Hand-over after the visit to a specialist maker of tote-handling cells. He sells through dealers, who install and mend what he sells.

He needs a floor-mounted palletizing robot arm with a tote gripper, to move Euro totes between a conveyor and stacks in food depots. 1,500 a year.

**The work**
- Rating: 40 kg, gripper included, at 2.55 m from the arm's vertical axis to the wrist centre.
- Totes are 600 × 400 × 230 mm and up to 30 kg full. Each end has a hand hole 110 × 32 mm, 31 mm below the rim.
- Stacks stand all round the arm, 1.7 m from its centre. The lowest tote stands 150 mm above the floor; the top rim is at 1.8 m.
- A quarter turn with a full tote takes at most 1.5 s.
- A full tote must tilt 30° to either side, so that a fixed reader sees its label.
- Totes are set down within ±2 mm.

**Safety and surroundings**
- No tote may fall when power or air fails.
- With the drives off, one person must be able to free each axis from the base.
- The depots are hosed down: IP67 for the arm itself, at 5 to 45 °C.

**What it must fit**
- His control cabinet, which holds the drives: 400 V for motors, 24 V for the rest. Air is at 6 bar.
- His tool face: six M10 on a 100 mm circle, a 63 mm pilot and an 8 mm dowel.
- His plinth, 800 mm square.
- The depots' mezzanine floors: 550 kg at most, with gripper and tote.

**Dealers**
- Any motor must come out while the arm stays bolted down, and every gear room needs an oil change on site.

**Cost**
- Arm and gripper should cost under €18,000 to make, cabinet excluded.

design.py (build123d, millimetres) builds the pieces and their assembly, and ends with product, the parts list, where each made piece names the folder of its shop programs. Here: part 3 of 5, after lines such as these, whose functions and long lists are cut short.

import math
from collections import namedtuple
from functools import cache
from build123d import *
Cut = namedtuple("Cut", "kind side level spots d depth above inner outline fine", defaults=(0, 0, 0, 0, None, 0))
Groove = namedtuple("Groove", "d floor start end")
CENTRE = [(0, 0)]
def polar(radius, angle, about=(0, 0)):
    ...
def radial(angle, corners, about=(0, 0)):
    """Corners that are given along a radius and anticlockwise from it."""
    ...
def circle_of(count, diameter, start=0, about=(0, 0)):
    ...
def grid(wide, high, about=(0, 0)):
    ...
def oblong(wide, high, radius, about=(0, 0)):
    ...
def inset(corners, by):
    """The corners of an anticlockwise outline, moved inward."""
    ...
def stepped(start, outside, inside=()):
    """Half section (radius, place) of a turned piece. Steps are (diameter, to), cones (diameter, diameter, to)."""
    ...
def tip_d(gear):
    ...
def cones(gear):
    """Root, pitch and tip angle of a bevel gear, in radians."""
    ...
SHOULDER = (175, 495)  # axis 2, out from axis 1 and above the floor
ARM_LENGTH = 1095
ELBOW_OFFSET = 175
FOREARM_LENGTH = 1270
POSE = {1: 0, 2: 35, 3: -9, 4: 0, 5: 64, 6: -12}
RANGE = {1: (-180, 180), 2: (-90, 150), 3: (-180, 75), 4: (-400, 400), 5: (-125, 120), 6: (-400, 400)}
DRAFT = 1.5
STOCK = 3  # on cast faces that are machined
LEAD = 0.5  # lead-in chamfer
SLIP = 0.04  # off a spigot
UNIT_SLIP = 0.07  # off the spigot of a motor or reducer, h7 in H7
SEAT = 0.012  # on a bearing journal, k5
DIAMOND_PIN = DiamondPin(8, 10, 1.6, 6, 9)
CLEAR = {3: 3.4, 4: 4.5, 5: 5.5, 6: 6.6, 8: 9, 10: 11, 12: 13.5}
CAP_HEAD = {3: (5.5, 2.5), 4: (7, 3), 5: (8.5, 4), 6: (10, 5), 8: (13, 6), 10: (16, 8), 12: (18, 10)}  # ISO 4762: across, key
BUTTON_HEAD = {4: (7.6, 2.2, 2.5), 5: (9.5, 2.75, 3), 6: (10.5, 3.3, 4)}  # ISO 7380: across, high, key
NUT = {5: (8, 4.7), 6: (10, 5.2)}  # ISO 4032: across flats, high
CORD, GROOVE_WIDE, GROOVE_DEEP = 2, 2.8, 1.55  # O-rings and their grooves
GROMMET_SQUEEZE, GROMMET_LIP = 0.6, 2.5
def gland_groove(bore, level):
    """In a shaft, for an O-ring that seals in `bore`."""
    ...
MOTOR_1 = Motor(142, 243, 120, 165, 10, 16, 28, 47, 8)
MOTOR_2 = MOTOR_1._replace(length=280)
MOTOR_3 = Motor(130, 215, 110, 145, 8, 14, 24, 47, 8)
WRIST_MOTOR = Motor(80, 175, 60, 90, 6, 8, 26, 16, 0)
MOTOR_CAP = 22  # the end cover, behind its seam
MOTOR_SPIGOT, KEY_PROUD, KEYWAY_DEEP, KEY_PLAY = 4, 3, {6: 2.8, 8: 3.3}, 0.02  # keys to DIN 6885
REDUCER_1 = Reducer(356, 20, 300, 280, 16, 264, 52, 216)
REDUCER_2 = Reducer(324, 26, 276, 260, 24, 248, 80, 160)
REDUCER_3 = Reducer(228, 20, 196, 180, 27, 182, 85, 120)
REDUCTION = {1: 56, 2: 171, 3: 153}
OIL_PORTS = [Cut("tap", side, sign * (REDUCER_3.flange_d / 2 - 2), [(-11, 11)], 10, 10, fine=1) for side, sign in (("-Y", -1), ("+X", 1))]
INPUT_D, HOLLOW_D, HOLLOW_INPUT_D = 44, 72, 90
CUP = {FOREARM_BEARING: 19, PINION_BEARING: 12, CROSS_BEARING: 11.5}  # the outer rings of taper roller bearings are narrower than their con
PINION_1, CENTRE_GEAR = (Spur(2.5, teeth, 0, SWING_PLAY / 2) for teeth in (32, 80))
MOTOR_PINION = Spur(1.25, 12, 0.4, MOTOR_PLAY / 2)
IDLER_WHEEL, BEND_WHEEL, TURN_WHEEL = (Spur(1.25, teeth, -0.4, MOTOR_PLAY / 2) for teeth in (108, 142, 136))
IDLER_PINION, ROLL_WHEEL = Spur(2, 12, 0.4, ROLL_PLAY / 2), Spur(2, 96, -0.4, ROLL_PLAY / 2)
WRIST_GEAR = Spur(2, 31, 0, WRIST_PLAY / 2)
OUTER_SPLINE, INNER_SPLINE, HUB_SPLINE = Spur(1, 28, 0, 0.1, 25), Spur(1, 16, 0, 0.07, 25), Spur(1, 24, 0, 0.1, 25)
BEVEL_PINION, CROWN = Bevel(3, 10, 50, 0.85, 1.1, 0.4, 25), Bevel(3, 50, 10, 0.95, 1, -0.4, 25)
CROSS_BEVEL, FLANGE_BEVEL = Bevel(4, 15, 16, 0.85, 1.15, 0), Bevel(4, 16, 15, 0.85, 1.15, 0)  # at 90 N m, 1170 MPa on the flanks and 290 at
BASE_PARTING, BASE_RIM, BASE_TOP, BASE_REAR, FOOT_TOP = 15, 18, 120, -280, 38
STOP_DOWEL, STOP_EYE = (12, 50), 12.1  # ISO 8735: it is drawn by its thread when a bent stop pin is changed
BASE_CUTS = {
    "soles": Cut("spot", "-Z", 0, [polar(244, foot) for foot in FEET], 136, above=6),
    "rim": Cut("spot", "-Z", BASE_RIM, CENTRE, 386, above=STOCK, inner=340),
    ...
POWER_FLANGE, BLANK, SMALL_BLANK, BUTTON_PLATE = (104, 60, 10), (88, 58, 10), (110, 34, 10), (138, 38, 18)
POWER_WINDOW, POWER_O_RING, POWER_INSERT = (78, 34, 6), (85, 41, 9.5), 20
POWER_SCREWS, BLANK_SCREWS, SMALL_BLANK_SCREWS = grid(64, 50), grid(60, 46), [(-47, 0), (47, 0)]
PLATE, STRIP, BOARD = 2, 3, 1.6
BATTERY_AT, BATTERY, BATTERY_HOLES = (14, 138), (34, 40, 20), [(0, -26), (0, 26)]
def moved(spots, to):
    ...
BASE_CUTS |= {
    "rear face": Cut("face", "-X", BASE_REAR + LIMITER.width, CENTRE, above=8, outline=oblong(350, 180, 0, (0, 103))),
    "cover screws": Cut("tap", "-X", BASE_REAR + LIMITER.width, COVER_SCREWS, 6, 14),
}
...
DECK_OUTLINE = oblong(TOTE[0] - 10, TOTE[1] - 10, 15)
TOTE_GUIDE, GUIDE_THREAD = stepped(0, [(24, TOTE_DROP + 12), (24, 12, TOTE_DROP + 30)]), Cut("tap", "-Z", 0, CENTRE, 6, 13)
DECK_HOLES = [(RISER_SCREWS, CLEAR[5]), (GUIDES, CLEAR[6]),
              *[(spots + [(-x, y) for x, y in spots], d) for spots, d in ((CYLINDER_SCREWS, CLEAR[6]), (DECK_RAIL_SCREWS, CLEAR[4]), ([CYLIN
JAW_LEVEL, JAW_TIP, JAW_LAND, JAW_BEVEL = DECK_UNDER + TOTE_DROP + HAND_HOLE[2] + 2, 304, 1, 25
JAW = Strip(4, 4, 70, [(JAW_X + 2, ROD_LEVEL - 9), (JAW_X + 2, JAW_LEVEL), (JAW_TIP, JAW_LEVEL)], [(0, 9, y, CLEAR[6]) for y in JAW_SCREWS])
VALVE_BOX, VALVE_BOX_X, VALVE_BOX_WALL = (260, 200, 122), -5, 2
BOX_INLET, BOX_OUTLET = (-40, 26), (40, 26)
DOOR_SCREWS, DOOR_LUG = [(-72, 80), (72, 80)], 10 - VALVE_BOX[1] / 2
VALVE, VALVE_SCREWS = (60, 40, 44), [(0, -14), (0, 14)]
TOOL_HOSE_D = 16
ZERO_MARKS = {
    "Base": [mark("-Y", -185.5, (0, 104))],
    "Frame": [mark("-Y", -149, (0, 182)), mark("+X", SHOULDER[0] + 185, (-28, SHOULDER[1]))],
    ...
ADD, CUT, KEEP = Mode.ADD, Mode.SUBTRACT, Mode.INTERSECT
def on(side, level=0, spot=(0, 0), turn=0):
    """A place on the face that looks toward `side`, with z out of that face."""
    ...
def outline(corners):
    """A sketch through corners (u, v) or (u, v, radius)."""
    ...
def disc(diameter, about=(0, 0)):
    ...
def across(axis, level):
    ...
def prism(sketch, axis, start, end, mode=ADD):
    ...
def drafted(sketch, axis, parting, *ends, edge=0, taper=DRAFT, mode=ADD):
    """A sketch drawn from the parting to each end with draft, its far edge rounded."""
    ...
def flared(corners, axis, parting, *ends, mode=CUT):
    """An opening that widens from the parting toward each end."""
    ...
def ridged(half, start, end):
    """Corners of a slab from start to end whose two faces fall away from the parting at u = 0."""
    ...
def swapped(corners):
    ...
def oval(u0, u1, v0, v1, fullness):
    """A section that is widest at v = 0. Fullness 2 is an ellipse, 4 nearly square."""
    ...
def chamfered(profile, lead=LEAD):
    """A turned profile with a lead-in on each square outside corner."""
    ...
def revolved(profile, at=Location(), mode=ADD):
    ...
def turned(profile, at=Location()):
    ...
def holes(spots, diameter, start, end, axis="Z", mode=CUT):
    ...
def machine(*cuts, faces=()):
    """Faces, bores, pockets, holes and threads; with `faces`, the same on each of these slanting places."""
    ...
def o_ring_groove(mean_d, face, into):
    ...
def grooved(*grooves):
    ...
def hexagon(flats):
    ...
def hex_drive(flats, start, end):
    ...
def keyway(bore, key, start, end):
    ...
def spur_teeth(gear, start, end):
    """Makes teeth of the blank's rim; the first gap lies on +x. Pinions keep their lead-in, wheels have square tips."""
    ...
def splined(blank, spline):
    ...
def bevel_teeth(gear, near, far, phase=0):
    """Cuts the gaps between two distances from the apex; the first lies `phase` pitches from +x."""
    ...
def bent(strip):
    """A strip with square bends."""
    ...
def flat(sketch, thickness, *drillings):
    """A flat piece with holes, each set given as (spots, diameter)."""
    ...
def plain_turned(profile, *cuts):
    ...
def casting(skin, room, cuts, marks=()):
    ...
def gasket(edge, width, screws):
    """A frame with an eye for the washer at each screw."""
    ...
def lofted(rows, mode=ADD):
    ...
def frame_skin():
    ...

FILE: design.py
@cache
def frame_room():
    with BuildPart() as room:
        lofted(NECK_ROOM)
        revolved(stepped(4, [(356, 140)]), on("-Y", 0, SHOULDER), CUT)
        prism(outline(inset(DAMPER_WAY, -20)), "Y", ARM_FACE_2, DAMPER_WAY_Y + 16, CUT)
        revolved(GEAR_ROOM)
        revolved(PINION_ROOM, Pos(*MOTOR_1_AT))
    return room.part


@cache
def shoulder_room():
    with BuildPart() as room:
        revolved(stepped(-45, [(254, 252, -9), (112, 111, 0), (111, 114, 42)]), on("+Y", 0, SHOULDER))
    return room.part


def make_frame():
    return casting(frame_skin(), [frame_room(), shoulder_room()], FRAME_CUTS, ZERO_MARKS["Frame"])


def make_cable_sleeve():
    """Leads the harness through the oil of axis 1."""
    with BuildPart() as sleeve:
        turned(CABLE_SLEEVE)
        machine(SLEEVE_HOLES)
        grooved(*[gland_groove(HOLLOW_D, level) for level in SLEEVE_GROOVES])
    return sleeve.part


def make_sleeve_grommet(ways=SLEEVE_WAYS):
    """One half, split at z = 0; a pair shuts the top of the cable sleeve round harness and hose."""
    half, lip_d = SLEEVE_NECK / 2, SLEEVE_NECK_D + 2 * GROMMET_LIP
    with BuildPart() as grommet:
        turned(stepped(-half - 3, [(lip_d, -half), (SLEEVE_NECK_D + 2 * GROMMET_SQUEEZE, half), (lip_d, half + 3)]), on("+Y"))
        for x, d in ways:
            holes([(x, 0)], d, -half - 3, half + 3, "Y")
        split(bisect_by=Plane.XY)
    return grommet.part


def make_centre_gear():
    with BuildPart() as gear:
        turned(CENTRE_GEAR_BLANK)
        holes(CENTRE_GEAR_SCREWS, CLEAR[6], 0, CENTRE_GEAR_WEB)
        spur_teeth(CENTRE_GEAR, 0, GEAR_1_WIDE)
    return gear.part


def make_swing_pinion():
    with BuildPart() as gear:
        turned(PINION_1_BLANK)
        keyway(MOTOR_1.shaft, MOTOR_1.key, 0, 52)
        spur_teeth(PINION_1, 0, GEAR_1_WIDE)
    return gear.part


def make_frame_bracket():
    return bent(FRAME_BRACKET)


def make_harness_clamp():
    """One half; a pair holds the conduit, and the air hose beside it."""
    with BuildPart() as clamp:
        prism(outline(grid(CLAMP_WIDE, CLAMP_HALF, (0, CLAMP_HALF / 2))), "X", -CLAMP_LONG / 2, CLAMP_LONG / 2)
        holes([(0, CLAMP_HALF)], CONDUIT_D, -CLAMP_LONG, CLAMP_LONG, "X")
        holes([(HOSE_OFFSET, CLAMP_HALF)], HOSE_D, -CLAMP_LONG, CLAMP_LONG, "X")
        holes(CLAMP_SPOTS, CLEAR[5], 0, CLAMP_HALF)
    return clamp.part


# ================================================================ lower arm
def arm_section(half, outer, inner):
    """An octagon, crowned toward the parting at x = 0."""
    fall = math.tan(math.radians(DRAFT))
    (wide, deep), (back_wide, back_deep) = ARM_CHAMFER, ARM_BACK_CHAMFER
    right = [(half - wide, outer + (half - wide) * fall, 30), (half, outer + deep, 22),
             (half, inner - back_deep, 14), (half - back_wide, inner - (half - back_wide) * fall, 14)]
    return [(0, outer), *right, (0, inner), *[(-x, y, r) for x, y, r in right[::-1]]]


def arm_beam(wall):
    """The shank, which ends in a dome over each hub; with a wall, the room inside it."""
    with BuildPart() as ends:
        prism(outline(inset(ARM_SHANK, wall * 1.5)), "Y", -300, -100)
        for (z, _, face, ledge, dome), way, top in zip(ARM_HUBS, (1, -1), (-250, -280)):
            plan = oblong(dome - 2 * wall, dome + 80 - 2 * wall, dome / 2 - wall - 0.5, (0, z + way * 40))
            drafted(outline(plan), "Y", face - 10, top + wall, edge=34 - wall, taper=2)
    with BuildPart() as beam:
        loft([Pos(0, 0, z) * outline(inset(arm_section(*sizes), wall)) for z, *sizes in ARM_ROWS])
        add(ends.part, mode=KEEP)
    return beam.part


def crowned_pad(sketch, start, end):
    with BuildPart() as pad:
        prism(sketch, "Y", start, end)
        prism(outline(ridged(150, start, end)), "Z", -200, 1300, KEEP)
    return pad.part


def behind_dampers(stop, out):
    """A point of each damper's seat, so far out from the axis."""
    return [radial(angle, [(out, way * DAMPER_HIGH)], stop.centre)[0] for angle, way in zip(stop.faces, (1, -1))]


def damper_lug(stop):
    """The corners of a wedge between two seats, ridged on the parting."""
    inner, outer = (behind_dampers(stop, stop.radius + side * (stop.d + 1) / 2) for side in (-1, 1))
    way = math.copysign(1, outer[0][1] - stop.centre[1])
    foot, top = min(way * z for _, z in inner) - 1, max(way * z for _, z in outer) + 1
    return [(0, way * foot), inner[0], outer[0], (0, way * top), outer[1], inner[1]]


def damper_seats(stop):
    normals = [polar(1, angle + turn) for angle, turn in zip(stop.faces, (-90, 90))]
    return [Plane((x, stop.y, z), x_dir=(0, 1, 0), z_dir=(u, 0, v)).location for (x, z), (u, v) in zip(behind_dampers(stop, stop.radius), normals)]


@cache
def lower_arm_skin():
    with BuildPart() as skin:
        add(arm_beam(0))
        for z, diameter, face, ledge, _ in ARM_HUBS:
            add(crowned_pad(disc(diameter, (0, z)), ledge, face + 6))
        for ((_, z), face, _), size in zip(ARM_CLAMPS, ((50, 20), (54, 46))):
            add(crowned_pad(Pos(0, z) * Face(Wire.make_ellipse(*size)), face - 4, face + 9))
        loft([Pos(0, 0, z) * outline([(0, y), (22, y + 1), (30, y + 8), (-30, y + 8), (-22, y + 1)]) for z, y in ARM_RIB], ruled=True)
        add(crowned_pad(outline(damper_lug(STOPS[2])), ARM_FACE_2 - 10, LUG_TIP[2] + STOCK))
        add(crowned_pad(outline(damper_lug(STOPS[3])), ARM_FACE_3 - 10, LUG_TIP[3]))
    return skin.part


@cache
def lower_arm_room():
    with BuildPart() as room:
        add(arm_beam(ARM_WALL))
        for z, diameter, face, _, _ in ARM_HUBS:
            prism(disc(diameter - 6, (0, z)), "Y", face - HUB_WALL, face + 10, CUT)
        prism(disc(150, (10, ARM_LUG_AT[2][1] - 20)), "Y", ARM_FACE_2 - HUB_WALL, ARM_FACE_2, CUT)
        prism(disc(120, (0, ARM_LUG_AT[3][1] + 20)), "Y", ARM_FACE_3 - HUB_WALL, ARM_FACE_3, CUT)
        for face, spots in EQUIPMENT_HOLES.values():
            holes(spots, 22, face, face + 11, "Y")
        for (z, wide, high), y in zip(ARM_WINDOWS, (-215, -235)):
            prism(Pos(0, z) * Face(Wire.make_ellipse(wide, high)), "Y", -320, y)
    return room.part


def make_lower_arm():
    with BuildPart() as arm:
        add(casting(lower_arm_skin(), lower_arm_room(), ARM_CUTS, ZERO_MARKS["Lower arm"]))
        machine(DAMPER_THREAD, faces=[seat for stop in STOPS.values() for seat in damper_seats(stop)])
    return arm.part


def make_arm_pad():
    wide, high, thick = ARM_PAD
    with BuildPart() as pad:
        drafted(outline(oblong(wide, high, 8)), "Z", 0, thick, edge=2, taper=10)
        revolved(stepped(0, [(9.7, 5), (17, 18, thick)]), mode=CUT)
    return pad.part


def make_pad_bush():
    return plain_turned(PAD_BUSH, PAD_BUSH_HOLE)


# ================================================================ elbow
@cache
def elbow_skin():
    with BuildPart() as skin:
        drafted(outline(ELBOW_SIDE), "Y", ELBOW_PARTING, ELBOW_RIGHT, ELBOW_LEFT)
        prism(outline(ELBOW_EAVES), "X", -160, 140, KEEP)
        drafted(outline(ELBOW_LUG), "Y", ELBOW_RIGHT, ARM_FACE_3 + 2, taper=1.2)
        drafted(disc(SIDE_COVER_D + 4), "Y", ELBOW_LEFT, ELBOW_LEFT + STOCK)
        drafted(outline(EQUIPMENT_PAD), "Y", ELBOW_RIGHT, ELBOW_RIGHT - 4, taper=20)
        revolved(stepped(-REDUCER_3_SEAT + STOCK, [(236, 246, -ELBOW_RIGHT + 1)]), on("-Y"), CUT)
        flared(ELBOW_STEP, "Y", REDUCER_3_SEAT - STOCK, ELBOW_RIGHT - 1)
    return skin.part


@cache
def elbow_room():
    with BuildPart() as room:
        prism(outline(ELBOW_ROOM), "Y", ELBOW_RIGHT + 9, ELBOW_LEFT - 9)
        prism(outline(inset(ELBOW_EAVES, 9)), "X", -160, 140, KEEP)
        prism(outline(ELBOW_MOUTH), "X", -165, 130)
        for wall in (disc(262), outline(ELBOW_STEP)):  # the thick wall under the reducer, and behind all of the step
            prism(wall, "Y", ELBOW_RIGHT, REDUCER_3_SEAT + 25, CUT)
        prism(outline(inset(ELBOW_LUG, -22)), "Y", ELBOW_RIGHT, ELBOW_RIGHT + 22, CUT)
        prism(disc(174), "Y", ELBOW_RIGHT - 20, ELBOW_PARTING)
        prism(disc(MOTOR_3_WAY - 2 * STOCK), "Y", ELBOW_PARTING, ELBOW_LEFT + 30)
        holes(CASE_SCREWS, 28, PLATE_REAR - 32, 140, "X")
        holes(CASE_DOWELS, 22, PLATE_REAR - 18, 140, "X")
        holes(BACK_SCREWS, 20, -170, ELBOW_REAR + 22, "X")
        holes(BOX_SCREWS, EQUIPMENT_BOSS_D, ELBOW_TOP - 23, ELBOW_TOP)
        holes(SIDE_EQUIPMENT, EQUIPMENT_BOSS_D, ELBOW_RIGHT, SIDE_BOSS_END, "Y")
        holes(ELBOW_CUTS["bracket screws"].spots, 18, ELBOW_PAD_X - 12, ELBOW_PAD_X, "X")
    return room.part


def make_elbow_housing():
    return casting(elbow_skin(), elbow_room(), ELBOW_CUTS, ZERO_MARKS["Elbow housing"])


def faceted(*sections):
    loft([across("X", x) * outline(corners) for x, corners in sections], ruled=True)


@cache
def elbow_cover_skin():
    with BuildPart() as skin:
        faceted((ELBOW_REAR + STOCK, ELBOW_BACK), (BACK_EAVES, inset(ELBOW_BACK, 1)), (BACK_X, BACK_CROWN))
    return skin.part


@cache
def elbow_cover_room():
    with BuildPart() as room:
        faceted((ELBOW_REAR + STOCK, inset(ELBOW_BACK, 11)), (BACK_EAVES + 4, inset(ELBOW_BACK, 12)), (BACK_X + 8, inset(BACK_CROWN, 4)))
        for spot in BACK_SCREWS:
            revolved(stepped(BACK_X, [(26, 22, ELBOW_REAR + STOCK)]), on("+X", 0, spot), CUT)
    return room.part


def make_elbow_cover():
    return casting(elbow_cover_skin(), elbow_cover_room(), ELBOW_COVER_CUTS)

def make_elbow_gasket():
    return gasket(ELBOW_BACK, 12, BACK_SCREWS)


def window_way(y):
    return Pos(0, y) * Rot(0, 0, -WINDOW_SLANT) * on("+X")


def make_upper_grommet(ways=WINDOW_WAYS):
    """Split at z = 0; with the lower half it shuts the elbow's window round harness and hose."""
    with BuildPart() as grommet:
        for more, start, end in ((GROMMET_LIP, -9, -6), (GROMMET_SQUEEZE, -6, 6), (GROMMET_LIP, 6, 9)):
            prism(outline(inset(oblong(*WINDOW), -more)), "X", start, end)
        for y, d in ways:
            revolved(stepped(-30, [(d, 30)]), window_way(y), CUT)
        split(bisect_by=Plane.XY)
    return grommet.part


def make_lower_grommet(ways=WINDOW_WAYS):
    with BuildPart() as grommet:
        mirror(make_upper_grommet(ways), about=Plane.XY)
    return grommet.part


def make_side_cover():
    return flat(disc(SIDE_COVER_D), STRIP, (SIDE_COVER_SCREWS, CLEAR[5]))


def make_elbow_bracket():
    return bent(ELBOW_BRACKET)


def make_motor_plate():
    with BuildPart() as plate:
        prism(outline(ELBOW_FRONT), "X", PLATE_REAR, PLATE_FRONT)
        machine(*MOTOR_PLATE_CUTS.values())
    return plate.part


@cache
def gear_case_skin():
    with BuildPart() as lug:
        drafted(outline(CASE_LUG), "X", PLATE_FRONT - STOCK, CASE_SHOULDER - 14)
        prism(outline(radial(CASE_STOP, grid(200, 60, (STOPS[3].radius, -30)))), "Y", ARM_FACE_3, 0, CUT)
    with BuildPart() as skin:
        faceted((PLATE_FRONT - STOCK, ELBOW_FRONT), (CASE_SHOULDER, inset(ELBOW_FRONT, 2)), (CASE_BROW, CASE_FACE))
        revolved(NOSE_CONE, on("+X", 0, ROLL))
        add(lug.part)
        for spot in CASE_SCREWS[:2]:
            drafted(disc(CASE_BOSS_D, spot), "X", PLATE_FRONT - STOCK, CASE_SEATS - 1)
        drafted(outline(oblong(34, 40, 10, (0, NOSE_DRAIN_Z + 20))), "X", CASE_FLOOR + 4, NOSE_DRAIN[0] + 17, edge=6)
    return skin.part


@cache
def gear_case_room():
    with BuildPart() as room:
        faceted((PLATE_FRONT - STOCK, inset(ELBOW_FRONT, 9)), (CASE_SHOULDER - 6, inset(ELBOW_FRONT, 12)), (CASE_FLOOR, CASE_ROOM_END))
        for spot in CASE_SCREWS + CASE_DOWELS:
            revolved(stepped(PLATE_FRONT - STOCK, [(32, 36, CASE_FLOOR)]), on("+X", 0, spot), CUT)
        revolved(stepped(CASE_FLOOR - 5, [(117, 110, NOSE + STOCK), (110, 106, NOSE + 30)]), on("+X", 0, ROLL))
    return room.part


def make_gear_case():
    return casting(gear_case_skin(), gear_case_room(), GEAR_CASE_CUTS, ZERO_MARKS["Gear case"])


def motor_pinion(axis):
    """Chilled in nitrogen and shrunk into the motor's hollow shaft without force, down to its floor, where a flat drives it as well."""
    with BuildPart() as pinion:
        turned(PINION_BLANK[axis])
        grooved(PINION_RELIEF[axis])
        machine(Cut("centre", "-Z", PINION_FLAT_SPAN[0], CENTRE))
        prism(outline(oblong(4, 12, 0, (PINION_FLAT + 2, 0))), "Z", *PINION_FLAT_SPAN, CUT)
        spur_teeth(MOTOR_PINION, *PINION_TEETH[axis])
    return pinion.part


def make_roll_pinion():
    return motor_pinion(4)


def make_bend_pinion():
    return motor_pinion(5)


def make_turn_pinion():
    return motor_pinion(6)


def make_idler_shaft():
    with BuildPart() as shaft:
        turned(IDLER_SHAFT_BLANK)
        machine(Cut("centre", "-Z", IDLER_SHAFT_BLANK[0][1], CENTRE), IDLER_KEYSEAT)
        spur_teeth(IDLER_PINION, *IDLER_TEETH)
    return shaft.part


def make_idler_wheel():
    with BuildPart() as wheel:
        turned(IDLER_WHEEL_BLANK)
        keyway(IDLER_SEAT, IDLER_KEY[0], GEAR_PLANE[4], GEAR_PLANE[4] + GEAR_WIDE)
        spur_teeth(IDLER_WHEEL, GEAR_PLANE[4], GEAR_PLANE[4] + GEAR_WIDE)
    return wheel.part


def make_roll_wheel():
    with BuildPart() as wheel:
        turned(ROLL_WHEEL_BLANK)
        holes(ROLL_SCREWS, CLEAR[8], ROLL_WEB, TUBE_END)
        spur_teeth(ROLL_WHEEL, *ROLL_TEETH)
    return wheel.part


def splined_gear(blank, gear, start, spline):
    with BuildPart() as wheel:
        turned(blank)
        splined(blank, spline)
        spur_teeth(gear, start, start + GEAR_WIDE)
    return wheel.part


def make_bend_wheel():
    return splined_gear(BEND_WHEEL_BLANK, BEND_WHEEL, GEAR_PLANE[5], OUTER_SPLINE)


def make_turn_wheel():
    return splined_gear(TURN_WHEEL_BLANK, TURN_WHEEL, GEAR_PLANE[6], INNER_SPLINE)


def make_bend_gear():
    return splined_gear(BEND_GEAR_BLANK, WRIST_GEAR, BEND_GEAR_TEETH[0], OUTER_SPLINE)


def make_turn_gear():
    return splined_gear(TURN_GEAR_BLANK, WRIST_GEAR, TURN_GEAR_TEETH[0], INNER_SPLINE)


def from_both_ends(shaft, near, far):
    return (shaft.start + near, shaft.start + far), (shaft.end - far, shaft.end - near)


def shaft_splines(shaft):
    return from_both_ends(shaft, 0, SPLINE_LONG)


def shaft_reliefs(shaft):
    return [Groove(tip_d(shaft.spline), shaft.relief_d, *span) for span in from_both_ends(shaft, SPLINE_LONG, SPLINE_LONG + HOB_RELIEF)]


def shaft_tracks(shaft):
    return [Groove(shaft.d, TRACK_D, *span) for span in from_both_ends(shaft, SPLINE_LONG + HOB_RELIEF, SPLINE_LONG + HOB_RELIEF + TRACK_LONG)]


def shaft_blank(shaft):
    """A body that is thicker than the splines begins with a cone, which opens the lip of a seal."""
    tip, (rear, front) = tip_d(shaft.spline), shaft_reliefs(shaft)
    body = [(tip, rear.end), (tip, shaft.d, rear.end + TRACK_CONE), (shaft.d, front.start - TRACK_CONE), (shaft.d, tip, front.start)] * (shaft.d > tip)
    return stepped(shaft.start, [(tip - 3, tip, shaft.start + SPLINE_CONE), *body, (tip, shaft.end - SPLINE_CONE), (tip, tip - 3, shaft.end)])


def drive_shaft(shaft):
    turned(shaft_blank(shaft))
    grooved(*shaft_reliefs(shaft))
    for span in shaft_splines(shaft):
        spur_teeth(shaft.spline, *span)


def make_outer_shaft():
    with BuildPart() as shaft:
        drive_shaft(OUTER_SHAFT)
        holes(CENTRE, OUTER_SHAFT.bore, OUTER_SHAFT.start, OUTER_SHAFT.end)
    return shaft.part


def make_inner_shaft():
    with BuildPart() as shaft:
        drive_shaft(INNER_SHAFT)
        grooved(*shaft_tracks(INNER_SHAFT))
    return shaft.part


def make_forearm_shim():
    return plain_turned(FOREARM_SHIM)


def make_seal_track():
    return plain_turned(SEAL_TRACK)


# ================================================================ forearm
def tubular(rows):
    loft([across("X", x) * oval(-wide, wide, -high, high, fullness) for x, wide, high, fullness in rows])


@cache
def forearm_skin():
    (x0, r0, *_), (x1, r1, *_) = FOREARM_ROWS[-1], BELL_ROWS[0]
    with BuildPart() as ribs:
        drafted(outline(FOREARM_RIB), "Y", 0, -70, 70)
        prism(Pos(FOREARM_PAD_X, 0) * Face(Wire.make_ellipse(*FOREARM_PAD)), "Z", 0, 70)
        revolved(stepped(x0 - 20, [(2 * r0 + 4, 2 * r1 + 4, x1)]), on("+X"), KEEP)
    with BuildPart() as skin:
        with BuildSketch():
            with BuildLine():
                flare = Spline(*[row[:2] for row in FOREARM_ROWS])
                Polyline(flare @ 1, (x1 + 25, r1 + 0.5), (x1 + 25, 0), (FOREARM_ROWS[0][0], 0), flare @ 0)
            make_face()
        revolve(axis=Axis.X)
        tubular(BELL_ROWS)
        prism(outline(swapped(ridged(110, NOSE - 3, BELL_FACE + 5.5))), "Z", -100, 100, KEEP)
        add(ribs.part)
        revolved(stepped(TUBE_END - 6, [(40, 96, TUBE_END - 2), (96, 312), (96, 116, 319), (116, NOSE + 2)]), on("+X"))
    return skin.part


@cache
def forearm_room():
    with BuildPart() as room:
        revolved(FOREARM_ROOM, on("+X"))
        prism(outline(BELL_ROOM), "X", BELL_FLOOR, BELL_FACE + 30)
    return room.part


def make_forearm():
    with BuildPart() as waste:
        revolved(stepped(TUBE_END - 10, [(180, NOSE + 2)]), on("+X"))
        revolved(chamfered(JOURNAL)[:-3] + JOURNAL[-3:], on("+X"), CUT)
    with BuildPart() as forearm:
        add(forearm_skin())
        add([forearm_room(), waste.part], mode=CUT)
        prism(disc(260), "X", BELL_FACE, BELL_FACE + 10, CUT)
        machine(*TUBE_SEATS.values(), *FOREARM_CUTS.values(), *ZERO_MARKS["Forearm"])
    return forearm.part


# ================================================================ wrist
def waisted(half):
    """Corners (y, z) of a slot that opens from the parting at z = 0."""
    wider = half + 100 * math.tan(math.radians(DRAFT))
    return [(-wider, -100), (wider, -100), (half, 0), (wider, 100), (-wider, 100), (-half, 0)]


@cache
def fork_skin():
    with BuildPart() as barrel:
        prism(disc(BARREL_D), "Y", -110, 110)
        prism(outline(swapped(ridged(100, -CHEEK_OUT - 5, CHEEK_OUT + 5))), "X", -100, 100, KEEP)
    with BuildPart() as slot:
        prism(outline(FORK_THROAT), "Y", -60, 60)
        prism(outline(waisted(CHEEK_IN - 1.5 * STOCK)), "X", -200, 120, KEEP)
    with BuildPart() as scoop:
        prism(outline(FORK_THROAT), "Y", -60, 60)
        prism(disc(BARREL_D + 0.4), "Y", -60, 60, CUT)
        prism(outline(waisted(THROAT_HALF)), "X", -200, -10, KEEP)
    with BuildPart() as skin:
        tubular(FORK_ROWS)
        prism(outline(swapped(ridged(100, WRIST_FACE - 5, 0))), "Y", -120, 120, KEEP)
        add(barrel.part)
        for rib in (FORK_RIB, [(x, -y) for x, y in FORK_RIB[::-1]]):
            drafted(outline(rib), "Z", 0, -FORK_RIB_HALF, FORK_RIB_HALF)
        add(slot.part, mode=CUT)
        add(scoop.part, mode=CUT)
    return skin.part


@cache
def fork_room():
    with BuildPart() as room:
        for side in ("-Y", "+Y"):
            revolved(stepped(0, [(92, CROWN_FLOOR + STOCK), (CROWN_ROOM - 2 * STOCK, CHEEK_OUT + 30)]), on(side))
        prism(outline(inset(GEAR_POCKET, STOCK)), "X", WRIST_FACE - 30, GEAR_FLOOR - STOCK)
        holes(PINIONS, 30, GEAR_FLOOR - STOCK, -70, "X", ADD)
        holes(CENTRE, 38, GEAR_FLOOR - STOCK, -102, "X", ADD)
    return room.part


def make_wrist_fork():
    return casting(fork_skin(), fork_room(), FORK_CUTS, ZERO_MARKS["Wrist fork"])


@cache
def tilt_skin():
    side = TILT_HALF + STOCK
    with BuildPart() as pockets:
        for way in ("-Y", "+Y"):
            revolved([(52, 6), (74, 6), (77, side), (49, side)], on(way))
        drafted(outline(oblong(100, 104, 0, (62, 0))), "Y", 0, -side, side, mode=CUT)
    with BuildPart() as skin:
        drafted(disc(TILT_D), "Y", 0, -TILT_RIM, TILT_RIM, edge=3)
        drafted(disc(108), "Y", 0, -side, side)
        for high, half in ((100, TILT_RIM), (82, side)):
            drafted(outline(oblong(TILT_NOSE + 4, high, 4, (TILT_NOSE / 2 + 2, 0))), "Y", 0, -half, half)
        add(pockets.part, mode=CUT)
    return skin.part


@cache
def tilt_room():
    with BuildPart() as room:
        prism(disc(58), "Y", -TILT_HALF - STOCK, TILT_HALF + STOCK)
        revolved(stepped(0, [(50, 61, 20), (61, TILT_NOSE + 30)]), on("+X"))
    return room.part


def make_tilt_housing():
    return casting(tilt_skin(), tilt_room(), TILT_CUTS | {"tooling": TILT_TOOLING}, ZERO_MARKS["Tilt housing"])


def make_trunnion():
    return plain_turned(TRUNNION, *TRUNNION_CUTS.values())


def make_tilt_track():
    return plain_turned(TILT_TRACK)


def make_bend_crown():
    with BuildPart() as crown:
        turned(BEND_CROWN_BLANK)
        machine(CROWN_RUN_OUT)
        holes(TRUNNION_SCREWS, CLEAR[6], 0, CROWN_BACK - PINION_Y)
        holes(CROWN_DOWELS, CROWN_DOWEL[0], 0, CROWN_BACK - PINION_Y)
        bevel_teeth(CROWN, *CROWN_SPAN, 0.5)
    return crown.part


def make_turn_crown():
    with BuildPart() as crown:
        turned(TURN_CROWN_BLANK)
        splined(TURN_CROWN_BLANK, HUB_SPLINE)
        bevel_teeth(CROWN, *CROWN_SPAN, 0.5)
    return crown.part


def make_bevel_pinion():
    with BuildPart() as pinion:
        turned(BEVEL_PINION_BLANK)
        hex_drive(*PINION_DRIVE)
        machine(PINION_TAP)
        bevel_teeth(BEVEL_PINION, *PINION_SPAN)
    return pinion.part


def bevel_shaft_sizes(shaft):
    """The turned blank, the relief between pilot and spline, and the thread in the end."""
    slope, pilot_end = math.tan(cones(shaft.gear)[2]), shaft.shoulder[1] + HUB_PILOT_LONG
    blank = stepped(shaft.front, [(2 * shaft.front * slope, shaft.d, shaft.d / 2 / slope), (shaft.d, shaft.back), shaft.shoulder,
                                  (HUB_PILOT - KEY_PLAY, pilot_end), (tip_d(HUB_SPLINE), shaft.end)])
    return blank, Groove(HUB_PILOT, 21, pilot_end, pilot_end + HOB_RELIEF), Cut("tap", "+Z", shaft.end, CENTRE, shaft.screw, 2 * shaft.screw + 3)


def bevel_shaft(shaft):
    blank, relief, thread = bevel_shaft_sizes(shaft)
    with BuildPart() as gear:
        turned(blank)
        grooved(relief)
        machine(thread)
        spur_teeth(HUB_SPLINE, relief.end, shaft.end)
        bevel_teeth(shaft.gear, *BEVEL_SPAN, shaft.phase)
    return gear.part


def make_cross_shaft():
    return bevel_shaft(CROSS_SHAFT)


def make_flange_shaft():
    return bevel_shaft(FLANGE_SHAFT)


def make_side_gear():
    """Fitted one way round for axis 6 and the other for axis 5, to meet its shaft's gear."""
    with BuildPart() as gear:
        turned(SIDE_GEAR_BLANK)
        prism(hexagon(PINION_HEX), "Z", 0, SIDE_GEAR_LONG, CUT)
        spur_teeth(WRIST_GEAR, *SIDE_GEAR_TEETH)
    return gear.part


def make_pinion_spacer():
    return plain_turned(PINION_SPACER)


def make_pinion_carrier():
    return plain_turned(PINION_CARRIER)


def make_cross_spacer():
    return plain_turned(CROSS_SPACER)


def make_cross_shim():
    return plain_turned(CROSS_SHIM)


def make_flange_shim():
    return plain_turned(FLANGE_SHIM)


def make_tilt_shim():
    return plain_turned(TILT_SHIM)


def make_crown_shim():
    return plain_turned(CROWN_SHIM)


def make_bearing_retainer():
    return flat(outline(RETAINER), STRIP, *RETAINER_HOLES)


def make_wrist_cover():
    return plain_turned(WRIST_COVER, WRIST_COVER_HOLES)


def make_nose_cap():
    return plain_turned(NOSE_CAP, *NOSE_CAP_CUTS.values(), *ZERO_MARKS["Nose cap"])


def make_tool_flange():
    with BuildPart() as flange:
        turned(TOOL_FLANGE)
        splined(TOOL_FLANGE, HUB_SPLINE)
        machine(*TOOL_FLANGE_CUTS.values(), *ZERO_MARKS["Tool flange"])
    return flange.part


# ================================================================ gripper
def make_swivel_stay():
    return bent(SWIVEL_STAY)


def make_gripper_riser():
    wide, high, wall = RISER
    with BuildPart() as riser:
        prism(outline(oblong(wide, high, 2 * wall, (0, high / 2))), "Y", -RISER_LONG / 2, RISER_LONG / 2)
        prism(outline(oblong(wide - 2 * wall, high - 2 * wall, wall, (0, high / 2))), "Y", -RISER_LONG / 2, RISER_LONG / 2, CUT)
        machine(*RISER_CUTS.values())
    return riser.part


def make_gripper_deck():
    with BuildPart() as deck:
        add(flat(outline(DECK_OUTLINE), DECK_THICK, *DECK_HOLES))
        machine(SENSOR_THREAD)
    return deck.part


def make_jaw_yoke():
    with BuildPart() as yoke:
        prism(outline(grid(*YOKE[:2], (CARRIAGE_X, 0))), "Z", YOKE_TOP, YOKE_TOP + YOKE[2])
        machine(*YOKE_CUTS.values())
    return yoke.part


def make_tote_guide():
    return plain_turned(TOTE_GUIDE, GUIDE_THREAD)


def make_jaw():
    """Its tip is bevelled, to ride under the top edge of the hand hole."""
    edge = (JAW_TIP, JAW_LEVEL + JAW.thickness / 2 - JAW_LAND)
    heel = polar(10, 180 + JAW_BEVEL, edge)
    with BuildPart() as jaw:
        add(bent(JAW))
        prism(outline([heel, (JAW_TIP, heel[1]), edge]), "Y", -JAW.width, JAW.width, CUT)
    return jaw.part


# ================================================================ bought parts
def motor_levels(motor):
    """Where the winding, the brake and the resolver begin and end."""
    return [(round(motor.length * a), round(motor.length * b)) for a, b in ((0.13, 0.58), (0.66, 0.79), (0.84, 0.92))]

def make_motor_stator(motor):
    """Housing with its winding, bearings and end cover; the flange face is z = 0 and the shaft points to -z."""
    side, (winding, brake, resolver) = motor.square, motor_levels(motor)
    with BuildPart() as stator:
        prism(outline(oblong(side, side, side / 10)), "Z", 0, winding[0])
        prism(outline(oblong(side - 4, side - 4, side / 10)), "Z", winding[0], brake[1])
        drafted(outline(oblong(side, side, side / 10)), "Z", brake[1], motor.length, edge=4, taper=0.5)
        flutes = [Rot(0, 0, turn) * outline(grid(3, 4, (side / 2 - 2, k * side / 6))) for turn in range(0, 360, 90) for k in (-1, 0, 1)]
        extrude([Pos(0, 0, winding[0]) * flute for flute in flutes], brake[1] - winding[0], mode=CUT)
        seam = outline(grid(2 * side, 2 * side)).cut(outline(oblong(side - 3, side - 3, side / 10))).face()
        prism(seam, "Z", motor.length - MOTOR_CAP - 1, motor.length - MOTOR_CAP, CUT)
        for corner in circle_of(4, motor.circle + 2.2 * motor.screw, 45):
            prism(outline(oblong(3.6 * motor.screw, 3.6 * motor.screw, motor.screw, corner)), "Z", motor.flange, motor.length, CUT)
        turned(stepped(-MOTOR_SPIGOT, [(motor.spigot - UNIT_SLIP, 1)]))
        prism(outline(oblong(side / 2, 30, 3, (0, resolver[0] + 8))), "X", 0, side / 2 + 6)  # sockets
        holes(circle_of(4, motor.circle, 45), CLEAR[motor.screw], 0, motor.flange)
        o_ring_groove(motor.spigot + 8, 0, 1)
        journal = motor.shaft + 4.06
        revolved(stepped(-MOTOR_SPIGOT, [(journal, winding[0]), (side / 2 + 1, winding[1]), (journal, brake[0]), (0.75 * side, brake[1]),
                                         (journal, resolver[0]), (52, resolver[1]), (46, motor.length - 5)]), mode=CUT)
    return stator.part


def make_motor_rotor(motor):
    winding, _, resolver = motor_levels(motor)
    with BuildPart() as rotor:
        turned(stepped(-motor.shaft_length, [(motor.shaft, -8), (motor.shaft + 4, winding[0] + 0.1), (motor.square / 2, winding[1] - 0.1), (motor.shaft + 4, resolver[1])]))
        if motor.key:
            prism(outline(oblong(motor.key, 32, motor.key / 2 - 0.1, (0, 19 - motor.shaft_length))), "X", 0, motor.shaft / 2 + KEY_PROUD)
            machine(*UNIT_TAPS["Motor 1 rotor"])
        else:
            floor = PINION_GRIP - motor.shaft_length
            machine(Cut("bore", "-Z", -motor.shaft_length, CENTRE, PINION_SHANK, PINION_GRIP))
            prism(outline(oblong(4, 12, 0, (PINION_FLAT + KEY_PLAY + 2, 0))), "Z", floor - 7, floor)
    return rotor.part


def make_motor_brake(motor):
    start, end = motor_levels(motor)[1]
    return plain_turned(stepped(start, [(0.75 * motor.square, end)], [(motor.shaft + 4.2, end)]))


def make_motor_resolver(motor):
    start, end = motor_levels(motor)[2]
    return plain_turned(stepped(start, [(52, end)], [(motor.shaft + 4.6, end)]))


def about(spots, centre):
    return moved(spots, (-centre[0], -centre[1]))


CASE_HOLES = {1: (BASE_CUTS["reducer screws"].spots, 12), 2: (about(FRAME_CUTS["reducer screws"].spots, SHOULDER), 10), 3: (ELBOW_CUTS["reducer screws"].spots, 8)}
UNIT_TAPS = {
    "Stop pin dowel": [Cut("tap", "+Z", STOP_DOWEL[1], CENTRE, 6, 12)],
    "Reducer 1 carrier": [Cut("tap", "-Z", -REDUCER_1.spigot, SLEEVE_SCREWS, 5, 10)],
    "Reducer 1 input": [Cut("tap", "+Z", GEAR_1_LEVEL - BASE_TOP, CENTRE_GEAR_SCREWS, 6, 14)],
    "Reducer 2 carrier": [Cut("tap", "+Z", REDUCER_2.height, LEDGE_2 + WINDOW_2, 12, 22)],
    "Reducer 3 carrier": [Cut("tap", "+Z", REDUCER_3.height, about(LEDGE_3 + WINDOW_3, ELBOW), 10, 22)],
    "Reducer 3 case": [Cut("tap", "-Z", -REDUCER_3.spigot, circle_of(4, MOTOR_3.circle, 45), 8, 19), *OIL_PORTS],
    "Motor 1 rotor": [Cut("tap", "-Z", -MOTOR_1.shaft_length, CENTRE, 8, 19)],
    "Swivel ring": [Cut("tap", "+X", SWIVEL_RING[0] / 2, [(y, 10) for y in STAY_SCREWS], 5, 9)],
    "Cylinder body": [Cut("tap", "-Z", DECK_UNDER, CYLINDER_SCREWS, 6, 12.5), Cut("tap", "-Z", DECK_UNDER, [CYLINDER_PORT], 10, 9)],
    "Guide rail": [Cut("tap", "-Z", DECK_UNDER, RAIL_SCREWS, 4, RAIL[2])],
    "Guide carriage": [Cut("tap", "+Z", YOKE_TOP, CARRIAGE_SCREWS, 3, 4)],
    "Valve box": [Cut("tap", "+Z", 10, VALVE_SCREWS, 4, 7.5), Cut("tap", "-Y", DOOR_LUG, DOOR_SCREWS, 6, 12)],
}
REDUCERS = {1: REDUCER_1, 2: REDUCER_2, 3: REDUCER_3}


def carrier_profile(axis, play):
    """The carrier runs in the case on the reducer's two main bearings, either side of the cycloid stage."""
    size = REDUCERS[axis]
    start = -size.spigot if axis == 1 else 2 - play
    return stepped(start, [(size.carrier_d + play, 16 - play), (size.carrier_d + 6 + play, 36 + play), (size.carrier_d + play, size.height)])


def input_profile(axis, play):
    if axis == 1:
        top = GEAR_1_LEVEL - BASE_TOP
        return stepped(-6 - play, [(HOLLOW_INPUT_D + 8 + play, 6 + play), (HOLLOW_INPUT_D + play, top - 24), (120, top), (CENTRE_GEAR_PILOT - SLIP, top + 6)])
    return stepped({2: -65, 3: -19}[axis], [(INPUT_D + play, 50 - play), (INPUT_D + 8 + play, 66 + play)])


def make_reducer_case(axis):
    size, (spots, screw) = REDUCERS[axis], CASE_HOLES[axis]
    with BuildPart() as case:
        turned(stepped(-size.spigot, [(size.spigot_d - UNIT_SLIP, 0), (size.flange_d, size.flange), (size.body_d, size.height - 4)]))
        revolved(carrier_profile(axis, 0.1), mode=CUT)
        holes(CENTRE, INPUT_D + 2, -size.spigot, 2)
        holes(spots, CLEAR[screw], 0, size.flange)
        o_ring_groove(size.spigot_d + 10, 0, 1)
        if axis == 3:  # its back is the motor's flange
            machine(Cut("bore", "-Z", -size.spigot, CENTRE, MOTOR_3.spigot, 6), *UNIT_TAPS["Reducer 3 case"])
            for port in OIL_PORTS:
                machine(port._replace(kind="spot", d=15, above=2))
                machine(port._replace(kind="drill", d=8, depth=(size.flange_d - size.carrier_d) / 2))
    return case.part


def make_reducer_carrier(axis):
    size = REDUCERS[axis]
    with BuildPart() as carrier:
        revolved(carrier_profile(axis, 0))
        turned(stepped(size.height - 1, [(size.pilot_d - UNIT_SLIP, size.height + 5)]))
        revolved(input_profile(axis, 0.1), mode=CUT)
        machine(*UNIT_TAPS[f"Reducer {axis} carrier"])
        o_ring_groove(size.pilot_d + 7, size.height, -1)
        if axis == 1:
            holes(CENTRE, HOLLOW_D, -size.spigot, 0)
            holes(FRAME_CUTS["carrier screws"].spots, CLEAR[10], -size.spigot, size.height)
            holes([SUMP_AT], SUMP_WAY, SUMP_LEVEL - BASE_TOP, size.height)
            holes([SUMP_AT], SUMP_O_RING + GROOVE_WIDE, size.height - GROOVE_DEEP, size.height)
            revolved(stepped(HOLLOW_INPUT_D / 2, [(SUMP_WAY + 2, math.hypot(*SUMP_AT) + 4)]), Rot(0, 0, -45) * on("+X", 0, (0, SUMP_LEVEL - BASE_TOP)), CUT)
        else:  # the oil way
            holes({2: [SHOULDER_PLUG], 3: about([ELBOW_PLUG], ELBOW)}[axis], 10, 0, size.height + 5)
    return carrier.part


def make_reducer_input(axis):
    with BuildPart() as gear:
        revolved(input_profile(axis, 0))
        if axis == 1:
            holes(CENTRE, HOLLOW_D + 4, -10, 140)
            machine(*UNIT_TAPS["Reducer 1 input"])
        else:
            motor, start = {2: MOTOR_2, 3: MOTOR_3}[axis], input_profile(axis, 0)[0][1]
            holes(CENTRE, motor.shaft, start, start + 41)
            keyway(motor.shaft, motor.key, start, start + 41)
    return gear.part


def make_ring(ring):
    return plain_turned(stepped(0, [(ring.outside, ring.width)], [(ring.bore, ring.width)]))


def raceway(bearing, play):
    shoulder, band = (bearing.bore + share * (bearing.outside - bearing.bore) + play for share in (0.32, 0.26))
    return [(shoulder, 0.35 * bearing.width + play / 2), (band, 0.65 * bearing.width - play / 2), (shoulder, bearing.width)]


@cache
def make_inner_ring(bearing):
    return plain_turned(stepped(0, raceway(bearing, 0), [(bearing.bore, bearing.width)]))


@cache
def make_outer_ring(bearing):
    """The back face of a cup looks up."""
    return plain_turned(stepped(bearing.width - CUP.get(bearing, bearing.width), [(bearing.outside, bearing.width)], raceway(bearing, 0.06)))


@cache
def make_shaft_seal(seal, tight=0):
    lip, rim, wide = seal.bore / 2 - 0.2, (seal.outside + tight) / 2, seal.width
    with BuildPart() as ring:
        revolved([(lip, 1.5), (lip + 1.5, 1.5), (lip + 2.5, wide - 2), (rim - 2, wide - 2), (rim - 2, 0), (rim, 0), (rim, wide), (lip + 1, wide), (lip, 3)])
    return ring.part


@cache
def make_o_ring(mean_d):
    with BuildPart() as ring:
        Torus(mean_d / 2, CORD / 2)
    return ring.part


def make_laid_o_ring(groove):
    path = outline(groove).outer_wire()
    with BuildPart() as ring:
        sweep(Plane(path @ 0, z_dir=path % 0).location * disc(CORD), path)
    return ring.part


@cache
def make_screw(standard, d, length):
    tip = min(0.6, 0.12 * d)
    with BuildPart() as screw:
        if standard == "ISO4762":
            (head, key), high = CAP_HEAD[d], d
            revolved(stepped(-length, [(d - 2 * tip, d, tip - length), (d, 0), (head, 0.9 * d), (head, head - 0.18 * d, d)]))
        else:
            head, high, key = BUTTON_HEAD[d]
            revolved(stepped(-length, [(d - 2 * tip, d, tip - length), (d, 0), (head, 0.15 * high), (head, 0.85 * head, 0.55 * high), (0.85 * head, 0.48 * head, high)]))
        prism(hexagon(key), "Z", 0.45 * high, high, CUT)
    return screw.part


@cache
def make_dowel(d, length):
    return plain_turned(stepped(0, [(d, length)]))


def make_stop_pin_dowel():
    """Ground to m6; it goes in with threadlocker, as the screws do."""
    d, length = STOP_DOWEL
    return plain_turned(stepped(0, [(d + SEAT, length)]), *UNIT_TAPS["Stop pin dowel"])


def make_diamond_pin():
    """From its shoulder up. The shank is n6 and the head g6; its two lands look along y."""
    pin = DIAMOND_PIN
    tip = math.sqrt(pin.d ** 2 - pin.land ** 2) / 2 + pin.land / 2 / math.tan(math.pi / 6)
    waist = tip * math.tan(math.pi / 6)
    with BuildPart() as part:
        revolved(stepped(0, [(pin.d - 0.01, pin.head - 3), (pin.d - 0.01, pin.d - 1.6, pin.head)]))
        prism(outline([(waist, 0), (0, tip), (-waist, 0), (0, -tip)]), "Z", 0, pin.head, KEEP)
        revolved(stepped(-pin.shank, [(pin.shank_d - 2 * LEAD, pin.shank_d + SEAT, LEAD - pin.shank), (pin.shank_d + SEAT, 0)]))
    return part.part


def make_headless(d, length, key):
    """A pipe plug, from its top face down."""
    with BuildPart() as screw:
        turned(stepped(-length, [(d, 0)]))
        prism(hexagon(key), "Z", -0.4 * length, 0, CUT)
    return screw.part


def make_nut(d):
    flats, high = NUT[d]
    return flat(hexagon(flats), high, (CENTRE, d))


def make_idler_key():
    return flat(outline(oblong(*IDLER_KEY)), IDLER_KEY[0])


def make_oil_plug(d, length, collar):
    with BuildPart() as plug:
        turned(stepped(-length, [(d, 0), (collar, 4)]))
        prism(hexagon(d / 2), "Z", -3, 4, CUT)
    return plug.part


def make_fitting(thread, flats, d, high, bore):
    """A panel socket, bulkhead or valve: a thread toward -z, a hexagon and a barrel."""
    with BuildPart() as fitting:
        turned(stepped(-10, [(thread, 0), (d, high)], [(0, 8), (bore, high)]))
        prism(hexagon(flats), "Z", 0, 6)
    return fitting.part


def make_power_socket():
    with BuildPart() as socket:
        prism(outline(oblong(*POWER_FLANGE)), "Z", 0, STRIP)
        drafted(outline(oblong(100, 40, 9)), "Z", STRIP, 28, edge=2)
        prism(outline(oblong(88, 30, 5)), "Z", 16, 28, CUT)
        prism(outline(inset(oblong(*POWER_WINDOW), 1)), "Z", -POWER_INSERT, 0)
        holes(POWER_SCREWS, CLEAR[4], 0, STRIP)
    return socket.part


def make_battery():
    with BuildPart() as pack:
        prism(outline(oblong(*BATTERY[:2], 5)), "Z", 0, BATTERY[2])
        prism(outline(oblong(12, 62, 5)), "Z", 0, BOARD)
        holes(BATTERY_HOLES, CLEAR[3], 0, BOARD)
    return pack.part


def make_damper(d):
    return plain_turned(stepped(0, [(d, DAMPER_HIGH - 3), (d, d - 6, DAMPER_HIGH)], [(CLEAR[DAMPER_THREAD.d], DAMPER_FLOOR), (18, DAMPER_HIGH)]))


def make_tie_post(length):
    with BuildPart() as post:
        turned(stepped(-POST_STUD[1], [(POST_STUD[0], 1)]))
        prism(hexagon(POST_FLATS), "Z", 0, length)
    return post.part


def make_tie_saddle():
    """A bridge on two feet; the ties pass under it."""
    long, wide, high = SADDLE
    with BuildPart() as saddle:
        prism(outline(oblong(long + 2, wide + 2, wide / 2)), "Z", 4, high)
        holes(SADDLE_SCREWS, wide, 0, 4, mode=ADD)
        holes(SADDLE_SCREWS, CLEAR[5], 0, SADDLE_FOOT)
        holes(SADDLE_SCREWS, 10.5, SADDLE_FOOT, high)
    return saddle.part


def make_valve_box():
    (long, deep, high), wall = VALVE_BOX, VALVE_BOX_WALL
    with BuildPart() as box:
        prism(outline(oblong(long, high, 4, (0, high / 2))), "Y", -deep / 2 + 4, deep / 2)
        prism(outline(oblong(long - 2 * wall, high - 2 * wall, 2, (0, high / 2))), "Y", -deep / 2, deep / 2 - wall, CUT)
        prism(outline(grid(*VALVE[:2])), "Z", 0, 10)
        holes(about(BOX_SCREWS, (VALVE_BOX_X, 0)), CLEAR[8], 0, wall)
        for side, spot in (("-X", BOX_INLET), ("+X", BOX_OUTLET)):  # glands
            turned(stepped(long / 2 - 6, [(26, long / 2 + 16)]), on(side, 0, spot))
            revolved(stepped(long / 2 - 8, [(TOOL_HOSE_D, long / 2 + 20)]), on(side, 0, spot), CUT)
        for x, z in DOOR_SCREWS:
            prism(outline(grid(16, high - z + 7, (x, (high + z - 9) / 2))), "Y", DOOR_LUG, DOOR_LUG + 12)
        machine(*UNIT_TAPS["Valve box"])
    return box.part


def make_valve_box_door():
    (long, deep, high), wall = VALVE_BOX, VALVE_BOX_WALL
    with BuildPart() as door:
        prism(outline(oblong(long, high - 1, 4, (0, high / 2))), "Y", -deep / 2, -deep / 2 + 4)
        prism(outline(oblong(long - 2 * wall, high - 2 * wall, 2, (0, high / 2))), "Y", -deep / 2 + 4, -deep / 2 + 10)
        prism(outline(oblong(long - 4 * wall, high - 4 * wall, 2, (0, high / 2))), "Y", -deep / 2 + wall, -deep / 2 + 10, CUT)
        holes(DOOR_SCREWS, 14, -deep / 2, DOOR_LUG, "Y", ADD)
        holes(DOOR_SCREWS, CLEAR[6], -deep / 2, DOOR_LUG, "Y")
    return door.part


def make_door_screw():
    with BuildPart() as screw:
        turned(stepped(-18, [(6, 0), (26, 22, 5)]))
        prism(outline(grid(18, 2.5)), "Z", 2, 5, CUT)
    return screw.part


def make_hose_strap():
    """Its band goes round x; the eye slants up and forward."""
    eye = Pos(0, STRAP_EYE, 0) * Rot(0, 90 - STRAP_SLANT, 0)
    with BuildPart() as strap:
        turned(stepped(-STRAP_BAND.width / 2, [(STRAP_BAND.outside, STRAP_BAND.width / 2)], [(STRAP_BAND.bore, STRAP_BAND.bore - 0.7, STRAP_BAND.width / 2)]), on("+X"))
        turned(stepped(-8, [(TOOL_HOSE_D + 3, 8)], [(TOOL_HOSE_D, 8)]), eye)
    return strap.part


def make_valve():
    return flat(outline(oblong(*VALVE[:2], 3)), VALVE[2], (VALVE_SCREWS, CLEAR[4]))


def make_swivel_core():
    _, start, end = SWIVEL_RING
    with BuildPart() as core:
        turned(stepped(-5, [(TOOL_PILOT - SLIP, 0), (SWIVEL_D, start - 0.1), (SWIVEL_D - 5, end + 0.1), (SWIVEL_D + 10, SWIVEL_HIGH)], [(40, SWIVEL_HIGH)]))
        holes(TOOL_SCREWS, CLEAR[10], 0, SWIVEL_HIGH)
        holes(TOOL_DOWEL, 8.02, 0, 11)
    return core.part


def make_swivel_ring():
    d, start, end = SWIVEL_RING
    with BuildPart() as ring:
        turned(stepped(start, [(d - 2, end)], [(SWIVEL_D - 4.9, end)]))
        prism(outline(grid(8, 50, (d / 2 - 4, 10))), "Z", start, end)
        holes(UNIT_TAPS["Swivel ring"][0].spots, 5, d / 2 - 9, d / 2, "X")
    return ring.part


def make_cylinder_body():
    long, wide, high = CYLINDER
    with BuildPart() as body:
        prism(outline(oblong(wide, high, 1, (0, DECK_UNDER + high / 2))), "X", CYLINDER_X - long / 2, CYLINDER_X + long / 2)
        holes([(0, ROD_LEVEL)], 10.06, CYLINDER_X - long / 2 + 3, JAW_X, "X")
        machine(*UNIT_TAPS["Cylinder body"])
        holes([CYLINDER_PORT], 4, DECK_UNDER, ROD_LEVEL)
    return body.part


def make_cylinder_slide():
    """The rod, with the floating joint and its stud."""
    with BuildPart() as slide:
        turned(stepped(CYLINDER_X - JOINT_SEAT, [(10, -24), (JOINT_D, 0), (6, 10)]))
    return slide.part


def make_guide_rail():
    with BuildPart() as rail:
        prism(outline(grid(*RAIL[:2], (RAIL_X, 0))), "Z", DECK_UNDER, DECK_UNDER + RAIL[2])
        holes(circle_of(2, RAIL[1], 0, (0, DECK_UNDER + 5.5)), 2.4, RAIL_X - RAIL[0], RAIL_X + RAIL[0], "X")
        machine(*UNIT_TAPS["Guide rail"])
    return rail.part


def make_guide_carriage():
    start, end = CARRIAGE_X - CARRIAGE[0] / 2, CARRIAGE_X + CARRIAGE[0] / 2
    with BuildPart() as carriage:
        prism(outline(oblong(*CARRIAGE[:2], 1, (CARRIAGE_X, 0))), "Z", YOKE_TOP - CARRIAGE[2], YOKE_TOP)
        prism(outline(grid(RAIL[1] + 0.4, 2 * RAIL[2] + 0.6, (0, DECK_UNDER))), "X", start, end, CUT)
        holes(circle_of(2, RAIL[1], 0, (0, DECK_UNDER + 5.5)), 2.32, start, end, "X", ADD)
        machine(*UNIT_TAPS["Guide carriage"])
    return carriage.part


def make_jaw_sensor():
    """A threaded barrel with its lock nut."""
    with BuildPart() as sensor:
        turned(stepped(-SENSOR_REACH, [(SENSOR_THREAD.d, SENSOR_LONG - SENSOR_REACH)]))
        prism(hexagon(13), "Z", 0, 4)
    return sensor.part


def make_air_fitting(tee):
    """Stands in a cylinder's port, with a swivelling branch toward -x; the tee is open at the top as well."""
    high, branch = TEE_HIGH if tee else FITTING_BRANCH + 10, on("-X", 0, (0, FITTING_BRANCH))
    with BuildPart() as fitting:
        turned(stepped(-8, [(10, 0), (FITTING_D, high)]))
        turned(stepped(0, [(FITTING_D - 2, FITTING_REACH)]), branch)
        holes(CENTRE, 6, -8, high if tee else FITTING_BRANCH + 4)
        revolved(stepped(0, [(5, FITTING_REACH)]), branch, CUT)
    return fitting.part


def make_tote():
    """Euro container; its rim is z = 0."""
    long, wide, high = TOTE
    with BuildPart() as tote:
        drafted(outline(oblong(long - 22, wide - 22, 16)), "Z", 0, high, edge=4, taper=1)
        for level in (0, 16, TOTE_BAND):
            prism(outline(oblong(long, wide, 16)), "Z", level, level + 4)
        with Locations((0, 0, TOTE_BAND / 2 + 2)):
            with GridLocations(75, 0, 8, 1):
                Box(3, wide - 2, TOTE_BAND)
            with Locations(*[(0, y) for y in (-160, -80, 80, 160)]):
                Box(long - 2, 3, TOTE_BAND)
        drafted(outline(oblong(long - 22 - 2 * TOTE_WALL, wide - 22 - 2 * TOTE_WALL, 14)), "Z", 0, high - 3, edge=3, taper=1, mode=CUT)
        prism(outline(oblong(*HAND_HOLE[:2], 12, (0, HAND_HOLE[2] + HAND_HOLE[1] / 2))), "X", -long, long, CUT)
    return tote.part


# ================================================================ joints
FRAMES, JOINTS, COUPLES = {"base": Location()}, [], []
UP, DOWN, AHEAD, BEHIND, LEFT, RIGHT = (0, 0, 1), (0, 0, -1), (1, 0, 0), (-1, 0, 0), (0, 1, 0), (0, -1, 0)


def point(place, *at):
    return [round(v, 4) for v in (place * Pos(*at)).position]


def heading(place, way):
    return [round(v, 6) for v in ((place * Pos(*way)).position - place.position).normalized()]


def hinge(name, parent, body, place, angle, axis=UP, **more):
    at = FRAMES[parent] * place
    FRAMES[body] = at * Rot(*[angle * k for k in axis])
    JOINTS.append({"name": name, "type": "hinge", "on": parent, "moves": body, "at": point(at, 0, 0, 0), "axis": heading(at, axis), **more})


def robot_axis(number, parent, body, place, axis):
    hinge(f"axis {number}", parent, body, place, POSE[number], axis, range=[end - POSE[number] for end in RANGE[number]])


def geared(body, parent, place, angle, drive, ratio, between, **more):
    hinge(body, parent, body, place, angle)
    COUPLES.append({"follows": body, "drive": drive, "ratio": ratio, "between": between, **more})


def meshed(angle, gear, centre, mate, mate_centre):
    """How far a spur gear stands turned, when the one it meshes with stands at `angle`."""
    line = math.degrees(math.atan2(mate_centre[1] - centre[1], mate_centre[0] - centre[0]))
    return line + 180 + 180 / mate.teeth - (angle - line) * gear.teeth / mate.teeth


SWING_STAGE, ROLL_STAGE = CENTRE_GEAR.teeth / PINION_1.teeth, ROLL_WHEEL.teeth / IDLER_PINION.teeth
IDLER_STAGE, BEND_STAGE, TURN_STAGE = (wheel.teeth / MOTOR_PINION.teeth for wheel in (IDLER_WHEEL, BEND_WHEEL, TURN_WHEEL))
CROWN_STAGE, FLANGE_STAGE = CROWN.teeth / BEVEL_PINION.teeth, FLANGE_BEVEL.teeth / CROSS_BEVEL.teeth
RATIO = {1: REDUCTION[1] * SWING_STAGE, 2: REDUCTION[2], 3: REDUCTION[3], 4: ROLL_STAGE * IDLER_STAGE, 5: BEND_STAGE * CROWN_STAGE, 6: TURN_STAGE * CROWN_STAGE * FLANGE_STAGE}
MOTORS = {1: MOTOR_1, 2: MOTOR_2, 3: MOTOR_3, 4: WRIST_MOTOR, 5: WRIST_MOTOR, 6: WRIST_MOTOR}
MOTOR_AT = {1: on("+Z", MOTOR_1_SEAT, MOTOR_1_AT, 90), 2: on("+Y", MOTOR_2_SEAT, SHOULDER, 180), 3: on("+Y", REDUCER_3_SEAT + REDUCER_3.spigot, turn=-90),
            **{axis: on("-X", PLATE_REAR, spot) for axis, spot in WRIST_MOTORS.items()}}
MOTOR_NAMES = {1: "Motor 1 {}-1", 2: "Motor 2 {}-1", 3: "Motor 3 {}-1", 4: "Wrist motor {}-1", 5: "Wrist motor {}-2", 6: "Wrist motor {}-3"}
REDUCER_AT = {1: on("+Z", BASE_TOP), 2: on("-Y", REDUCER_2_SEAT, SHOULDER), 3: on("-Y", REDUCER_3_SEAT)}

robot_axis(1, "base", "frame", Location(), UP)
robot_axis(2, "frame", "lower arm", Pos(SHOULDER[0], 0, SHOULDER[1]), LEFT)
robot_axis(3, "lower arm", "elbow", Pos(0, 0, ARM_LENGTH), LEFT)
robot_axis(4, "elbow", "forearm", Pos(0, 0, ELBOW_OFFSET), AHEAD)
robot_axis(5, "forearm", "hand", Pos(FOREARM_LENGTH, 0, 0), LEFT)
